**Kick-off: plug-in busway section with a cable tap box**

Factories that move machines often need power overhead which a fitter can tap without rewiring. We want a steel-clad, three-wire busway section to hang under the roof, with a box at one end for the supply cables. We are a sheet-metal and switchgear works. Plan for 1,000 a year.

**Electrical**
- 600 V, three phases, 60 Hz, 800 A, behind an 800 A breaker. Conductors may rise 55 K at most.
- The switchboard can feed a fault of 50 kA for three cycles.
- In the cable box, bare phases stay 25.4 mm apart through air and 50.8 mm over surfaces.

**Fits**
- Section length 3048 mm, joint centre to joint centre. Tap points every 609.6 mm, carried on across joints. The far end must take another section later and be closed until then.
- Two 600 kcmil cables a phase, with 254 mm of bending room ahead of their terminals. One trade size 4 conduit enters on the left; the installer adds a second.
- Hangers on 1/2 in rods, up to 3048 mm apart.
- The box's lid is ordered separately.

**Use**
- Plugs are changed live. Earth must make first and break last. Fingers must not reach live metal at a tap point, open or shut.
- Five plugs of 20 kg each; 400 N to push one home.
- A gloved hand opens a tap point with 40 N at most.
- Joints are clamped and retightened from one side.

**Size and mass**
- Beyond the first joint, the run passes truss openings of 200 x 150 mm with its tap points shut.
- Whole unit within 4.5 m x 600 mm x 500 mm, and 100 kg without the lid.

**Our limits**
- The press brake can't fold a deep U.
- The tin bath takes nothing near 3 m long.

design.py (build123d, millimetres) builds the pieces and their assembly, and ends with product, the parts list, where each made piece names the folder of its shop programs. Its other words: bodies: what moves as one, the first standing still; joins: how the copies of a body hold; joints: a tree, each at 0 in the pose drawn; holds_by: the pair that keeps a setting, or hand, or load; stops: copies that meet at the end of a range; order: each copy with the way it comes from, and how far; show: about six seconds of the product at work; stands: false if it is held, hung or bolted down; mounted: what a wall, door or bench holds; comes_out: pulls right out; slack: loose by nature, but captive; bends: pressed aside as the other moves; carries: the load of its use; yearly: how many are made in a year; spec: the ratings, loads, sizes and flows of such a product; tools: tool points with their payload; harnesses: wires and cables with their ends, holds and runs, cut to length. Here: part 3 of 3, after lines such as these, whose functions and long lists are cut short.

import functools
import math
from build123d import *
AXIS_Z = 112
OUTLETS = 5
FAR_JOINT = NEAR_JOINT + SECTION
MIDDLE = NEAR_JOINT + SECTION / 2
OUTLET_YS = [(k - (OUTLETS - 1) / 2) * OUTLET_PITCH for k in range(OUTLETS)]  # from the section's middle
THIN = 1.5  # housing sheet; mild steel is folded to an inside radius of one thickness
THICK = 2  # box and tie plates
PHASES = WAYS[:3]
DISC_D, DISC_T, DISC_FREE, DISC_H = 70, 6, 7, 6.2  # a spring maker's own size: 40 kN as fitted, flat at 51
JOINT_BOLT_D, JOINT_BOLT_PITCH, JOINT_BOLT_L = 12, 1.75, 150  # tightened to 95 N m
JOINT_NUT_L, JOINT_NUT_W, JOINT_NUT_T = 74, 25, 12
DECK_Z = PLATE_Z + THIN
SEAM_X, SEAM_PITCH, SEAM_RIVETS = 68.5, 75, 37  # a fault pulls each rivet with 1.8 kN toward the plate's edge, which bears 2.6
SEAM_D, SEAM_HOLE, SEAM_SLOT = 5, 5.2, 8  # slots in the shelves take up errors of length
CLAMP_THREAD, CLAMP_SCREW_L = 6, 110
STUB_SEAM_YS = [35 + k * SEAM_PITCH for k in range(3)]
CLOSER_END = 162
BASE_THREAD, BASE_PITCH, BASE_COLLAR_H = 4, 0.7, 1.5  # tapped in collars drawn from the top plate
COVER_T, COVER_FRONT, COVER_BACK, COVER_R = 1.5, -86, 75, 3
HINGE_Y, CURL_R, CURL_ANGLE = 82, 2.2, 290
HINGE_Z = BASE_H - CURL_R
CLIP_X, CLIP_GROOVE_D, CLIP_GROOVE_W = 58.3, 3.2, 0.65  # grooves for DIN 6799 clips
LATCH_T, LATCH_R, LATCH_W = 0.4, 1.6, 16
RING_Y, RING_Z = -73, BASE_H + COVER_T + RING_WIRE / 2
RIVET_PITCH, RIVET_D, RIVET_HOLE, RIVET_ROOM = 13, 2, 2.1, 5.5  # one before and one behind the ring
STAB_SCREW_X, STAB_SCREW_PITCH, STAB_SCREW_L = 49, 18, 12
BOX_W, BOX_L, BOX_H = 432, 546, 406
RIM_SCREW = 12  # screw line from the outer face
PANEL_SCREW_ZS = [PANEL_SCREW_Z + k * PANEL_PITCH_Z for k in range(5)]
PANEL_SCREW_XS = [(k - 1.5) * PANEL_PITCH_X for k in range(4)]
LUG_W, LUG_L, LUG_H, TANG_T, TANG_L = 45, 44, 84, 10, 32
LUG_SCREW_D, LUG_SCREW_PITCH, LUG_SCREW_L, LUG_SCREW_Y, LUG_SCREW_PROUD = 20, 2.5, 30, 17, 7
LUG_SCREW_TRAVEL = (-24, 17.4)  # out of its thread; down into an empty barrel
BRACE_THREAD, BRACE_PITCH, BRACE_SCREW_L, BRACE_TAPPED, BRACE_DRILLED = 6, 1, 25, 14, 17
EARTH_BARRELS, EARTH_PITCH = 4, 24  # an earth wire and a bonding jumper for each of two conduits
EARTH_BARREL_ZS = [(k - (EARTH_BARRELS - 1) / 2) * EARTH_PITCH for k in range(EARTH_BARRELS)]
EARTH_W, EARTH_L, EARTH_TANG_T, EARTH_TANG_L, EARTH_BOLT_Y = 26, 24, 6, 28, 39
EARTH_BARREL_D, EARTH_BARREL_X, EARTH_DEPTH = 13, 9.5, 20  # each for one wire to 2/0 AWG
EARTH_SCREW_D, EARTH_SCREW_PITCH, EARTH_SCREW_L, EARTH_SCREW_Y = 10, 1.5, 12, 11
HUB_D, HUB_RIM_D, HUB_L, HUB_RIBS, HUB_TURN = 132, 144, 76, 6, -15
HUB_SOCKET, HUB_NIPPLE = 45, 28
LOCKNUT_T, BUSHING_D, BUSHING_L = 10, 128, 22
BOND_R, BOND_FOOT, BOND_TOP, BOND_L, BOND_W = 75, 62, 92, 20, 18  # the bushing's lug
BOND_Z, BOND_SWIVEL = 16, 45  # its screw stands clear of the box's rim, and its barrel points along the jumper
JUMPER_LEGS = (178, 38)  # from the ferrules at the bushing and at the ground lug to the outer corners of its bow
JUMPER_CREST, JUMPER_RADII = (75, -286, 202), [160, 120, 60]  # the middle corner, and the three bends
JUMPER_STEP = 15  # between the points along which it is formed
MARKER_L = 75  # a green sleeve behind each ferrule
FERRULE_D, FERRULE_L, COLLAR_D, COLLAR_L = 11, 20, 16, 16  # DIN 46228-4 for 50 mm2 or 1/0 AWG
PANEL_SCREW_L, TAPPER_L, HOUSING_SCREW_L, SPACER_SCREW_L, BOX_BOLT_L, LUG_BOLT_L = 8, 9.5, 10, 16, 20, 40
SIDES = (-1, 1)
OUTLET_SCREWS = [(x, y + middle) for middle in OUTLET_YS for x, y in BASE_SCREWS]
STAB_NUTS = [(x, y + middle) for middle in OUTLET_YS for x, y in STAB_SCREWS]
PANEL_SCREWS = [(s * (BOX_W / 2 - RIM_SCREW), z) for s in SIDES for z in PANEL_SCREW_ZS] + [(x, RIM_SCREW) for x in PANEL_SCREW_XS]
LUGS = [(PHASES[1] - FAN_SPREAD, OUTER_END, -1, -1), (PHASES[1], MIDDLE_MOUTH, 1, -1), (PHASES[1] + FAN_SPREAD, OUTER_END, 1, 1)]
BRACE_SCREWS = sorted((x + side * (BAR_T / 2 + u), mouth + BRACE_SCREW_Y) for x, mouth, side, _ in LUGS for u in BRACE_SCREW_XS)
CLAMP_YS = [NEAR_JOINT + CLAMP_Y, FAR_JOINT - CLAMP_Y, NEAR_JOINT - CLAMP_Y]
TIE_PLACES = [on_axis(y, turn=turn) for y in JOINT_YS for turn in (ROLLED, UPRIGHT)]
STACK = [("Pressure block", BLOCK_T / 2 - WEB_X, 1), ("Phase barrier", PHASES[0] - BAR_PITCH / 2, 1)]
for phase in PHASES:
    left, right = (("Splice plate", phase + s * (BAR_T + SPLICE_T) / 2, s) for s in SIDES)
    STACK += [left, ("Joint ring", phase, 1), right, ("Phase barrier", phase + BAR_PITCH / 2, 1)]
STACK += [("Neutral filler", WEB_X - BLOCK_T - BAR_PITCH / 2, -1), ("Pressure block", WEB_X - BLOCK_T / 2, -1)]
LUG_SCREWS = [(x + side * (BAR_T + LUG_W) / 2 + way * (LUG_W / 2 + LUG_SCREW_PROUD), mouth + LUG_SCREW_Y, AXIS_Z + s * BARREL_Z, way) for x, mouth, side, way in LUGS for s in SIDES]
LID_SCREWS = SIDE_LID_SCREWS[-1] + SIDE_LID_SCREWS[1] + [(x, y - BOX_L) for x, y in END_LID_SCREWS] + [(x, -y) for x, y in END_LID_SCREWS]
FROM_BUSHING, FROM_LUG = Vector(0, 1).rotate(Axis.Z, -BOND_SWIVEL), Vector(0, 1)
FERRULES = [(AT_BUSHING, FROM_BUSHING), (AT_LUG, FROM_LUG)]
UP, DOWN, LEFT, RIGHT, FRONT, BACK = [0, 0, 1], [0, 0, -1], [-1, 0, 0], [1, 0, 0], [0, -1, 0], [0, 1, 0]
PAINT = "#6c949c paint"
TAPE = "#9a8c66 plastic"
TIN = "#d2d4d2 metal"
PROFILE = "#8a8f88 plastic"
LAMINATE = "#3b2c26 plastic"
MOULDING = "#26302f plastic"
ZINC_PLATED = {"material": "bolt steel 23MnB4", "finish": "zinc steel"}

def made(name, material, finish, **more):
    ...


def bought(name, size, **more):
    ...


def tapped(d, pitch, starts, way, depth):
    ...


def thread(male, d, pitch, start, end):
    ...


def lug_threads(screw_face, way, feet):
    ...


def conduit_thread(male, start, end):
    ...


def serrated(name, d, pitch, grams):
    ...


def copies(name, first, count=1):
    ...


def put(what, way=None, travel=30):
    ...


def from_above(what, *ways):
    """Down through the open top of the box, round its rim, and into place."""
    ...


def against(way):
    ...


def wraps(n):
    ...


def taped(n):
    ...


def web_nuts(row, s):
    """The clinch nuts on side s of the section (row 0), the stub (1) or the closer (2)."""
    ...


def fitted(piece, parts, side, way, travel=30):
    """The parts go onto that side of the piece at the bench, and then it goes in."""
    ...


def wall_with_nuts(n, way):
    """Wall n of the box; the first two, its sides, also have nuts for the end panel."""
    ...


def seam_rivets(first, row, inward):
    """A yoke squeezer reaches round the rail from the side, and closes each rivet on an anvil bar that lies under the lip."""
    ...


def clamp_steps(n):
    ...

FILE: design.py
def outlet_group(n):
    # The cover is hinged on at the bench. The screws travel with the group, but are driven last, with the cover open
    lid = {"group": f"cover {n}", "steps": [put(f"Outlet cover-{n}"), put(f"Pull ring-{n}", UP), put(f"Cover latch-{n}", UP), put(copies("Latch rivet", 2 * n - 1, 2), UP, 10)]}
    hinge = [{"put": [f"@cover {n}"], "path": [[0, -1.5, 1.5], [0, 0, 30]]}, put(f"Hinge rod-{n}", LEFT, 130), put(copies("Hinge clip", 2 * n - 1, 2), UP, 10)]
    return {"group": f"outlet {n}", "steps": [
        put(f"Outlet insulator-{n}"), put(copies("Outlet screw", 4 * n - 3, 4), UP), lid, *hinge]}


def pack_group(n):
    """A joint is built at the bench, and its bolt, left a turn slack, holds it together."""
    names = [piece for piece, *_ in STACK]
    layers = [f"{piece}-{(n - 1) * names.count(piece) + names[:k + 1].count(piece)}" for k, piece in enumerate(names)]
    steps = [put(layers[0]), put(layers[1], RIGHT), put(f"Bolt sleeve-{n}", RIGHT, 130), *[put(layer, RIGHT, 130) for layer in layers[2:]]]
    for k, way in enumerate((LEFT, RIGHT), 2 * n - 1):
        steps += [*fitted(f"Tie plate-{k}", f"Braid nut-{k}", against(way), way), put(f"Joint washer-{k}", way)]
    return {"group": f"pack {n}", "steps": [*steps, put(f"Joint nut-{n}", RIGHT), put(f"Joint bolt-{n}", LEFT, 170)]}


def fast_end(n):
    return [put(copies("Web screw", 4 * k - 3, 4), way) for k, way in enumerate((LEFT, RIGHT), 2 * n - 1)]


def sliding_end(n):
    return [put(parts, way) for k, way in enumerate((LEFT, RIGHT), 2 * n - 1)
            for parts in (copies("Slot washer", 4 * k - 3, 4), copies("Slot screw", 4 * k - 3, 4), f"Earth braid-{k}", copies("Braid screw", 2 * k - 1, 2))]


def cap_steps(piece, way, first, count):
    return [put(piece, way), put(copies("Cap screw", first, count), LEFT), put(copies("Cap screw", first + count, count), RIGHT)]


def terminal_group(n, bar, sleeve, lug):
    side, way = ([s, 0, 0] for s in LUGS[n - 1][2:])
    hardware = [("Lug conical washer", against(side)), ("Lug bolt", against(side)), ("Lug washer", side), ("Lug nut", side), ("Lug set screw", way)]
    return {"group": f"terminal {n}", "steps": [
        put(bar), {"put": [sleeve], "in_place": "threaded"}, put(lug, side), *[put(copies(name, 2 * n - 1, 2), start, 50) for name, start in hardware]]}


def jumper_line():
    """The jumper's middle line, from the collar of one ferrule to that of the other."""
    collars = [spot + COLLAR_L * way for spot, way in FERRULES]
    first, last = (spot + (COLLAR_L + leg) * way for leg, (spot, way) in zip(JUMPER_LEGS, FERRULES))
    with BuildLine() as path:
        FilletPolyline(collars[0], first, JUMPER_CREST, last, collars[1], radius=JUMPER_RADII)
    return path.wire()


def bonding_jumper():
    """Bonds the conduit to the ground lug: 1/0 AWG XHHW-2 of 19 strands, the size of NEC 250.122 for 800 A, marked green at both ends.

    It is cut 583 long, of which 36 lie in each ferrule, stripped 24, crimped and formed at the bench. So stiff a wire keeps
    its bow without a clip, 44 from the nearest live metal and 35 above the installer's phase cables.
    """
    line = jumper_line()
    markers = {"marker 1": MARKER_L / line.length, "marker 2": 1 - MARKER_L / line.length}
    stations = {"bushing": 0, **markers, "ground": 1}

    def xyz(vector):
        return [round(v, 2) for v in vector]

    def end(name, lug, n):
        return {name: {"on": lug, "drawn": f"Jumper ferrule-{n}", "by": "ferrule", "at": xyz(line @ stations[name]), "out": xyz(FERRULES[n - 1][1])}}

    def run(first, last, **more):
        start, share = stations[first], stations[last] - stations[first]
        length = round(share * line.length)
        steps = length // JUMPER_STEP
        return {"via": [first, length, *[xyz(line @ (start + k * share / steps)) for k in range(1, steps)], last], "dressed": True, **more}

    return {
        "name": "Bonding jumper", "after": "Jumper ferrule-2",
        "ends": {**end("bushing", "Hub bushing-1", 1), **end("ground", "Ground lug-1", 2)},
        "holds": {name: {"at": xyz(line @ station), "along": xyz(line % station)} for name, station in markers.items()},  # where the sleeves end
        "runs": [run("bushing", "marker 1", cover="green shrink"), run("marker 1", "marker 2"), run("marker 2", "ground", cover="green shrink")],
        "wires": [["PE", "bushing.1", "ground.1", "1/0 AWG black 600 V"]],
    }


ROW, STUB_ROW = SEAM_RIVETS, len(STUB_SEAM_YS)
STUB_SEAM = 4 * ROW + 1
NUMBERS = range(1, OUTLETS + 1)
POLES = range(1, len(PHASES) + 1)
BARRELS = range(1, len(LUG_SCREWS) + 1)
TERMINALS = [("Outer terminal-1", "Outer sleeve-1", "Phase lug-1"), ("Middle terminal-1", "Middle sleeve-1", "Middle lug-1"), ("Outer terminal-2", "Outer sleeve-2", "Phase lug-2")]
BOX_WALLS = ["Left side-1", "Right side-1", "End panel-1", "Duct wall-1"]
UPPER_LINERS = copies("Field liner", 1, OUTLETS - 1) + copies("End liner", 1, 2)
COVER_OPEN = [179.9] * (OUTLETS - 1) + [171.6]  # they fall back past centre onto the duct, the last onto the end cap
COVER_RESTS = [*[[f"Pull ring-{n}", "Top plate-1"] for n in NUMBERS[:-1]], [f"Pull ring-{OUTLETS}", "End cap-2"]]

product = {
    "name": "Plug-in busway section with end cable tap box",
    "yearly": 1000,
    "pieces": {
        **made("Box floor", "steel DC01", PAINT), **made("Left side", "steel DC01", PAINT), **made("Right side", "steel DC01", PAINT),
        **made("End panel", "steel DC01", PAINT), **made("Duct wall", "steel DC01", PAINT),
        **made("Neck flange", "mild steel S235", PAINT), **made("Bar spacer", "BMC", "#302a27 plastic"),
        **made("Hanger angle", "mild steel S235", PAINT), **made("Lug brace", "G10 laminate", "#6f9a94 plastic"),
        **made("Outer terminal", "aluminium 6101-T6", TIN), **made("Middle terminal", "aluminium 6101-T6", TIN),
        **made("Phase lug", "aluminium 6061-T6", TIN, threads=lug_threads(LUG_W, LEFT, SIDES)),
        **made("Middle lug", "aluminium 6061-T6", TIN, threads=lug_threads(0, RIGHT, SIDES[:1])),
        **made("Ground lug", "aluminium 6061-T6", TIN, threads=tapped(EARTH_SCREW_D, EARTH_SCREW_PITCH, [(EARTH_W, EARTH_SCREW_Y, z) for z in EARTH_BARREL_ZS], LEFT, EARTH_W - EARTH_BARREL_X)),
        **made("Stub plate", "steel DC01", PAINT), **made("Stub side", "structural steel S355", PAINT), **made("Stub liner", "pultruded GRP", PROFILE),
        **made("Bottom plate", "steel DC01", PAINT), **made("Side channel", "structural steel S355", PAINT),
        **made("Top plate", "steel DC01", PAINT, threads=tapped(BASE_THREAD, BASE_PITCH, [(x, y, DECK_Z) for x, y in OUTLET_SCREWS], DOWN, THIN + BASE_COLLAR_H)),
        **made("Phase bar", "aluminium 6101-T6", TIN),  # too long for the tin bath, so cut from tinned bar, with bare ends
        **made("Bar wrap", "insulation winding", TAPE), **made("Short end wrap", "insulation winding", TAPE), **made("Long end wrap", "insulation winding", TAPE),
        **made("Bottom liner", "pultruded GRP", PROFILE), **made("Field liner", "pultruded GRP", PROFILE), **made("End liner", "pultruded GRP", PROFILE),
        **made("Upper clamp", "aluminium 6061-T6", "aluminium"), **made("Lower clamp", "aluminium 6061-T6", "aluminium"),
        **made("Clamp pad", "rubber EPDM", "black rubber"), **made("Earth stab", "copper ETP", TIN),
        **made("Outlet insulator", "BMC", MOULDING), **made("Outlet cover", "steel DC01", PAINT),
        **made("Pull ring", "stainless steel 304", "stainless steel"), **made("Hinge rod", "stainless steel 303", "stainless steel"),
        **made("Cover latch", "spring steel", "blackened steel", flexible=True), **made("Earth spring", "phosphor bronze", TIN, flexible=True),
        **made("Splice plate", "copper ETP", TIN), **made("Phase barrier", "BMC", MOULDING),
        **made("Pressure block", "aluminium 6061-T6", "aluminium"), **made("Neutral filler", "GPO-3 laminate", LAMINATE),
        **made("Bolt sleeve", "filament-wound GRP", TAPE), **made("End filler", "GPO-3 laminate", LAMINATE),
        **made("Tie plate", "steel DC01", PAINT), **made("Joint cap", "steel DC01", PAINT),
        **made("Joint ring", "silicone", "#a8452e plastic"),
        **made("Joint nut", "structural steel S355", "zinc steel", threads=[thread(False, JOINT_BOLT_D, JOINT_BOLT_PITCH, 0, JOINT_NUT_T)]),
        **made("End closer", "steel DC01", PAINT), **made("End cap", "steel DC01", PAINT),
        **bought("Conduit hub", "conduit hub, trade size 4, NPT 4", material="aluminium A380", finish="aluminium", grams=850,
                 threads=[conduit_thread(True, 0, -HUB_NIPPLE), conduit_thread(False, HUB_L, HUB_L - HUB_SOCKET)]),
        **bought("Hub locknut", "conduit locknut, trade size 4", material="zinc", finish="zinc steel", grams=300, threads=[conduit_thread(False, 0, LOCKNUT_T)]),
        **bought("Hub bushing", "insulated grounding bushing with swivel lug to 2/0 AWG, trade size 4", material="zinc", finish="zinc steel", grams=400,
                 threads=[conduit_thread(False, 0, HUB_NIPPLE - THICK - LOCKNUT_T + 1), *tapped(EARTH_SCREW_D, EARTH_SCREW_PITCH, [(BOND_TOP, 0, BOND_Z)], LEFT, BOND_TOP - BOND_R)]),
        **bought("Jumper ferrule", "crimp terminal, insulated wire ferrule DIN 46228-4, 50 mm2 x 20", material="copper", finish=TIN, grams=15),

        **bought("Outer sleeve", "heat-shrink bus bar sleeve, 1 kV, 135 C, wall 1, 390 long", material="rubber EPDM", finish=TAPE, grams=80),
        **bought("Middle sleeve", "heat-shrink bus bar sleeve, 1 kV, 135 C, wall 1, 416 long", material="rubber EPDM", finish=TAPE, grams=85),
        **bought("Joint washer", f"conical spring washer {DISC_D} x 13 x {DISC_T}, preset, {DISC_FREE} high when free", material="spring steel", finish="zinc steel", grams=175),
        **bought("Lug conical washer", "conical spring washer DIN 6796 M12", material="spring steel", finish="zinc steel", grams=12),
        **bought("Ground washer", "conical spring washer DIN 6796 M8", material="spring steel", finish="zinc steel", grams=3),
        **bought("Neck washer", "conical spring washer DIN 6796 M8", material="spring steel", finish="zinc steel", grams=3),
        **bought("Brace washer", "conical spring washer DIN 6796 M6", material="spring steel", finish="zinc steel", grams=1.4),
        **bought("Slot washer", "conical spring washer DIN 6796 M6", material="spring steel", finish="zinc steel", grams=1.4),
        **bought("Slot screw", f"ISO4017 M6x{HOUSING_SCREW_L}"),  # set with thread lock to 3 N m
        **bought("Brace screw", f"ISO4017 M{BRACE_THREAD}x{BRACE_SCREW_L}"), **bought("Stab screw", f"ISO4017 M6x{STAB_SCREW_L}"),
        **bought("Earth braid", "flat earthing braid, tinned copper, 35 mm2, 150 between M6 eyes", material="copper", finish=TIN, grams=65),
        **serrated("Braid screw", 6, 1, grams=7), **serrated("Lid screw", 5, 0.8, grams=4), **serrated("Web screw", 6, 1, grams=7),
        **bought("Panel screw", f"ISO7045 M5x{PANEL_SCREW_L}"), **bought("Panel nut", "CLINCH M5"), **bought("Lid nut", "CLINCH M5"),
        **bought("Outlet screw", f"ISO7045 M{BASE_THREAD}x{HOUSING_SCREW_L}"), **bought("Cap screw", f"TAPPING 4.2x{TAPPER_L}"),
        **bought("Earth washer", "ribbed safety washer S 6", material="spring steel", finish="zinc steel", grams=0.3),
        **bought("Clamp washer", "ribbed safety washer S 6", material="spring steel", finish="zinc steel", grams=0.3),
        **bought("Ground set screw", f"ISO4026 M{EARTH_SCREW_D}x{EARTH_SCREW_L}", finish="zinc steel"),
        **bought("Bushing screw", f"ISO4026 M{EARTH_SCREW_D}x{EARTH_SCREW_L}", finish="zinc steel"),  # it comes with the bushing
        **bought("Lug set screw", f"socket set screw, oval point, M{LUG_SCREW_D} x {LUG_SCREW_L}", **ZINC_PLATED, grams=60,
                 threads=[thread(True, LUG_SCREW_D, LUG_SCREW_PITCH, 0, -LUG_SCREW_L)]),
        **bought("Ground bolt", f"ISO4017 M8x{BOX_BOLT_L}"), **bought("Ground nut", "ISO4032 M8"),
        **bought("Neck bolt", f"ISO4017 M8x{BOX_BOLT_L}"), **bought("Neck nut", "ISO4032 M8"),
        **bought("Spacer nut", "CLINCH M6"), **bought("Spacer screw", f"ISO7045 M6x{SPACER_SCREW_L}", finish="blackened steel"),
        **bought("Lug washer", "ISO7089 M12"), **bought("Lug bolt", f"ISO4017 M12x{LUG_BOLT_L}"), **bought("Lug nut", "ISO4032 M12"),
        **bought("Seam rivet", f"RIVET {SEAM_D}x{2 * THIN:g}"), **bought("Web nut", "CLINCH M6"), **bought("Braid nut", "CLINCH M6"), **bought("Stab nut", "CLINCH M6"),
        # clamp screw and joint bolt are of class 8.8, and in these lengths are sold as DIN 933
        **bought("Clamp screw", f"ISO4017 M{CLAMP_THREAD}x{CLAMP_SCREW_L}"), **bought("Joint bolt", f"ISO4017 M{JOINT_BOLT_D}x{JOINT_BOLT_L}"),
        **bought("Latch rivet", f"RIVET {RIVET_D}x{COVER_T + LATCH_T:g}"), **bought("Hinge clip", f"DIN6799 {CLIP_GROOVE_D}"),
    },
    "bodies": {
        "housing": ["Box floor-1"],
        **{f"cover {n}": [f"Outlet cover-{n}", f"Cover latch-{n}", *copies("Latch rivet", 2 * n - 1, 2)] for n in NUMBERS},
        **{f"ring {n}": [f"Pull ring-{n}"] for n in NUMBERS},
        **{f"set screw {n}": [f"Lug set screw-{n}"] for n in BARRELS},
    },
    "joins": [
        # nuts are clinched: they hold by sheet that flows into their undercuts, not by interference
        *[[nut, side, "press"] for row, pair in enumerate((copies("Side channel", 1, 2), copies("Stub side", 1, 2), 2 * ["End closer-1"]))
          for s, side in zip(SIDES, pair) for nut in web_nuts(row, s)],
        *[[nut, "Top plate-1", "press"] for nut in copies("Stab nut", 1, len(STAB_NUTS))],
        *[[nut, tie, "press"] for nut, tie in zip(copies("Braid nut", 1, len(TIE_PLACES)), copies("Tie plate", 1, len(TIE_PLACES)))],
        *[[nut, "Neck flange-1", "press"] for nut in copies("Spacer nut", 1, 4)],
        *[[nut, wall, "press"] for n, wall in enumerate(BOX_WALLS) for nut in copies("Lid nut", 2 * n + 1, 2)],
        *[[f"Panel nut-{n}", "Box floor-1" if z == RIM_SCREW else BOX_WALLS[x > 0], "press"] for n, (x, z) in enumerate(PANEL_SCREWS, 1)],
        *[[clip, f"Hinge rod-{n}", "snap"] for n in NUMBERS for clip in copies("Hinge clip", 2 * n - 1, 2)],
        # TIG corner seams
        ["Left side-1", "Box floor-1", "weld"], ["Right side-1", "Box floor-1", "weld"],
        *[["Duct wall-1", other, "weld"] for other in ("Box floor-1", "Left side-1", "Right side-1")],
        # stitched fillets along heel and toe
        ["Hanger angle-1", "Duct wall-1", "weld"],
        # TIG fillets along the outside of webs and rails
        *[[side, "Neck flange-1", "weld"] for side in copies("Stub side", 1, 2)],
        # the tape is varnished onto the bars
        *[[wrap, f"Phase bar-{n}", "glue"] for n in POLES for wrap in wraps(n)],
        # the pads are self-adhesive
        *[[f"Clamp pad-{2 * n - k}", f"{block}-{n}", "glue"] for n in range(1, len(CLAMP_YS) + 1) for k, block in enumerate(("Lower clamp", "Upper clamp"))],
        # the sleeves are shrunk on hot, and their glue lining only adds to that grip
        *[[sleeve, bar, "glue"] for bar, sleeve, _ in TERMINALS],
    ],
    "joints": [
        *[{"name": f"outlet {n}", "type": "hinge", "on": "housing", "moves": f"cover {n}", "at": [0, MIDDLE + y + HINGE_Y, AXIS_Z + DECK_Z + HINGE_Z], "axis": LEFT,
           "range": [0, angle], "holds_by": [f"Cover latch-{n}", f"Outlet insulator-{n}"]} for n, y, angle in zip(NUMBERS, OUTLET_YS, COVER_OPEN)],
        *[{"name": f"pull {n}", "type": "hinge", "on": f"cover {n}", "moves": f"ring {n}", "at": [0, MIDDLE + y + RING_Y, AXIS_Z + DECK_Z + RING_Z], "axis": RIGHT,
           "slack": True} for n, y in zip(NUMBERS, OUTLET_YS)],
        *[{"name": f"cable clamp {n}", "type": "screw", "on": "housing", "moves": f"set screw {n}", "at": [x, y, z], "axis": [-s, 0, 0],
           "pitch": LUG_SCREW_PITCH, "range": [360 * mm / LUG_SCREW_PITCH for mm in LUG_SCREW_TRAVEL], "comes_out": True} for n, (x, y, z, s) in zip(BARRELS, LUG_SCREWS)],
    ],
    "stops": [
        *[{"joint": f"outlet {n}", "at": 0, "between": [f"Outlet cover-{n}", f"Outlet insulator-{n}"]} for n in NUMBERS],
        *[{"joint": f"outlet {n}", "at": angle, "between": pair} for n, angle, pair in zip(NUMBERS, COVER_OPEN, COVER_RESTS)],
    ],
    "bends": [*[[f"Cover latch-{n}", f"Outlet insulator-{n}"] for n in NUMBERS], *[[f"Earth spring-{n}", f"Outlet cover-{n}"] for n in NUMBERS]],
    # Supply: 600 V, three phases, 60 Hz, 800 A, protected upstream. It ends at the lugs, which leave the works empty: the cables are the installer's.
    # He brings two sets of three 600 kcmil (420 A a set) and a 1/0 AWG earth wire, each in its own conduit. Set A fills the hub to 22%;
    # for set B he punches the right side in line with the hub, under the ground lug.
    #   net  terminal, barrel             from                wire        current
    #   L1   Phase lug-1, lower, upper    set A, set B        600 kcmil   400 A each
    #   L2   Middle lug-1, lower, upper   set A, set B        600 kcmil   400 A each
    #   L3   Phase lug-2, lower, upper    set A, set B        600 kcmil   400 A each
    #   PE   Ground lug-1, 1 (lowest)     Hub bushing-1       1/0 AWG     none but in an earth fault, 30 kA for three cycles
    #   PE   Ground lug-1, 2 and 3        set A, set B        1/0 AWG     the same
    #   PE   Ground lug-1, 4              set B's bushing     1/0 AWG     the same
    # Each phase: lug, terminal bar, two splice plates, phase bar past five outlets, two splice plates at the far joint.
    # Fault: liners, spacer and brace hold the bars; at 50 kA the terminals bend to about 170 MPa, their yield point; IEC 60865 allows 255.
    # The duct's webs, loaded 5 from their shelves, then reach 315 MPa at most, under their yield point of 355.
    # Heat: 150 W a metre leave through tape, liners and ribs; by estimate the housing rises 25 K and the bars 54, of the 55 allowed.
    # The hot bars push the far joint along its slots with about 9 kN, long before the laps slip at 36; the discs hold the bolt's force to 42 kN.
    # Earth: ground lug, box, neck flange, stub, two braids and tie plates at each joint, duct housing, and at each outlet the stab for the plug
    # and the spring for the cover; all are bolted metal on metal, on masked faces.
    "harnesses": [bonding_jumper()],
    "order": [
        # the section
        put("Bottom plate-1"), put("Bottom liner-1", UP),
        *[step for n in POLES for step in (taped(n), put(f"@Phase bar-{n}", UP, 100))],
        put(UPPER_LINERS, UP), *fitted("Top plate-1", copies("Stab nut", 1, len(STAB_NUTS)), DOWN, UP),
        *fitted("Side channel-1", web_nuts(0, -1), RIGHT, LEFT, 40), *fitted("Side channel-2", web_nuts(0, 1), LEFT, RIGHT, 40),
        *seam_rivets(1, ROW, 1), *seam_rivets(2 * ROW + 1, ROW, -1),
        *clamp_steps(1), *clamp_steps(2),
        put(copies("Earth stab", 1, OUTLETS), UP, 60), put(copies("Earth spring", 1, OUTLETS), UP),
        put(copies("Earth washer", 1, len(STAB_NUTS)), UP), put(copies("Stab screw", 1, len(STAB_NUTS)), UP),
        *[step for n in NUMBERS for step in (outlet_group(n), put(f"@outlet {n}", UP, 80))],
        # the section leaves the works with a joint pack on its near end
        pack_group(1), put("@pack 1", FRONT, 120), *fast_end(1),
        # so does the end closer, which goes onto the far end on site
        {"group": "end", "steps": [
            pack_group(2), put("@pack 2"), put(copies("End filler", 1, 3), BACK, 140),
            {"group": "closer", "steps": [put("End closer-1"), put(web_nuts(2, -1), RIGHT), put(web_nuts(2, 1), LEFT)]}, put("@closer", BACK, 80), *fast_end(2)]},
        put("@end", BACK, 170), *sliding_end(2), *cap_steps("End cap-1", DOWN, 9, 2), *cap_steps("End cap-2", UP, 13, 2),
        # the tap box with its stub
        {"group": "tap box", "steps": [
            put("Box floor-1"), put(copies("Panel nut", 2 * len(PANEL_SCREW_ZS) + 1, len(PANEL_SCREW_XS)), BACK),
            *wall_with_nuts(1, LEFT), *wall_with_nuts(2, RIGHT), *wall_with_nuts(4, BACK), put("Hanger angle-1", BACK),
            {"group": "neck", "steps": [
                put("Neck flange-1"), put(copies("Spacer nut", 1, 4), BACK),
                *fitted("Stub side-1", web_nuts(1, -1), RIGHT, BACK), *fitted("Stub side-2", web_nuts(1, 1), LEFT, BACK)]},
            put("@neck", BACK),
            put(copies("Neck bolt", 1, 6), BACK, 60), put(copies("Neck washer", 1, 6), FRONT), put(copies("Neck nut", 1, 6), FRONT),
            put("Bar spacer-1", FRONT), put(copies("Spacer screw", 1, 4), FRONT),
            put("Stub plate-1", BACK, 230), *seam_rivets(STUB_SEAM, STUB_ROW, 1), put("Stub liner-1", BACK, 230),
            {"group": "terminals", "steps": [
                put("Lug brace-1"), *[step for n in POLES for step in (terminal_group(n, *TERMINALS[n - 1]), put(f"@terminal {n}", UP, 100))],
                put(copies("Brace washer", 1, len(BRACE_SCREWS)), DOWN), put(copies("Brace screw", 1, len(BRACE_SCREWS)), DOWN)]},
            put("@terminals", FRONT, 850),
            put("Stub liner-2", BACK, 300), put("Stub plate-2", BACK, 300), *seam_rivets(STUB_SEAM + 2 * STUB_ROW, STUB_ROW, -1),
            *clamp_steps(3),
            # the bushing is turned until its lug stands on top; its own locking screw, which keeps it so, is left out
            put("Conduit hub-1", LEFT, 50), put("Hub locknut-1", RIGHT, 40), put("Hub bushing-1", RIGHT),
            put("Ground lug-1", LEFT), put(copies("Ground bolt", 1, 2), RIGHT), put(copies("Ground washer", 1, 2), LEFT), put(copies("Ground nut", 1, 2), LEFT),
            # the ferrules are crimped onto the jumper beforehand, and go in with it
            from_above("Jumper ferrule-1", FROM_BUSHING), from_above("Jumper ferrule-2", FROM_LUG, LEFT),
            # the screws on the ferrules are tightened to 14 N m while the end panel is still off
            put("Bushing screw-1", UP), put(copies("Ground set screw", 1, EARTH_BARRELS), LEFT),
            *wall_with_nuts(3, FRONT), put(copies("Panel screw", 1, len(PANEL_SCREWS)), FRONT), put(copies("Lid screw", 1, len(LID_SCREWS)), UP)]},
        # the near joint, which is made up on site
        put("@tap box", FRONT, 170), *sliding_end(1),
        *cap_steps("Joint cap-1", UP, 1, 2), *cap_steps("Joint cap-2", DOWN, 5, 2),
    ],
    "show": [
        {"move": {**{f"cable clamp {n}": 1440 for n in BARRELS}, "pull 1": 90}, "seconds": 1.2},
        {"move": {"outlet 1": COVER_OPEN[0], "pull 1": 0, **{f"pull {n}": 90 for n in NUMBERS[1:]}}, "seconds": 1.2},
        {"move": {**{f"outlet {n}": COVER_OPEN[n - 1] for n in NUMBERS[1:]}, **{f"pull {n}": 0 for n in NUMBERS[1:]}}, "seconds": 1.8},
        {"move": {**{f"outlet {n}": 0 for n in NUMBERS}, **{f"cable clamp {n}": 0 for n in BARRELS}}, "seconds": 1.8},
    ],
    "carries": [{"on": ["Side channel-1", "Side channel-2"], "newtons": 1000}],  # five plugs of 20 kg, which are sold apart; their brackets hook on the rails, and hold their backs clear of the open covers; at the fifth tap, whose cover stands higher, this is still to be checked
    "stands": False,  # in use it hangs overhead
    "mounted": ["Side channel-1", "Side channel-2", "Stub side-1", "Stub side-2"],  # only where the installer's trapeze hangers grip them
    "spec": {
        "volts": 600, "amps": 800, "hz": 60, "ka": 50, "bil_kv": 8, "watts_lost": 580, "cooling": "AN",
        "ip": "IP20",  # of the duct; the open box is IP00 until it has a lid
        "size": [FAR_JOINT + CLOSER_END + BOX_L, BOX_W + HUB_L, BOX_H],  # without screw heads
        "mates": [["Outer terminal-1", "NEMA pad 2"], ["Middle terminal-1", "NEMA pad 2"], ["Phase lug-1", "NEMA lug 2"], ["Middle lug-1", "NEMA lug 2"], ["Conduit hub-1", "NPT 4"]],
        # What is swapped live is a plug; grip and latch are those of the cover that opens for it. Lengths are changed dead, with tools
        "swap": {"pull": UP, "grip": "Pull ring-1", "release": "latch", "live": True, "tools": False},
        "loads": [
            {"on": "Middle lug-1", "newtons": 100, "way": DOWN},  # the weight of two cables
            {"on": "Middle lug-1", "newtons": 3000, "way": RIGHT},  # the peak of a 50 kA fault
            {"on": "Outlet insulator-3", "newtons": 400, "way": DOWN},  # a plug is pushed home
            {"joint": "cable clamp 1", "newton_metres": 42},  # 375 lbf in, for 600 kcmil
        ],
        "grams": 88000,
    },
}
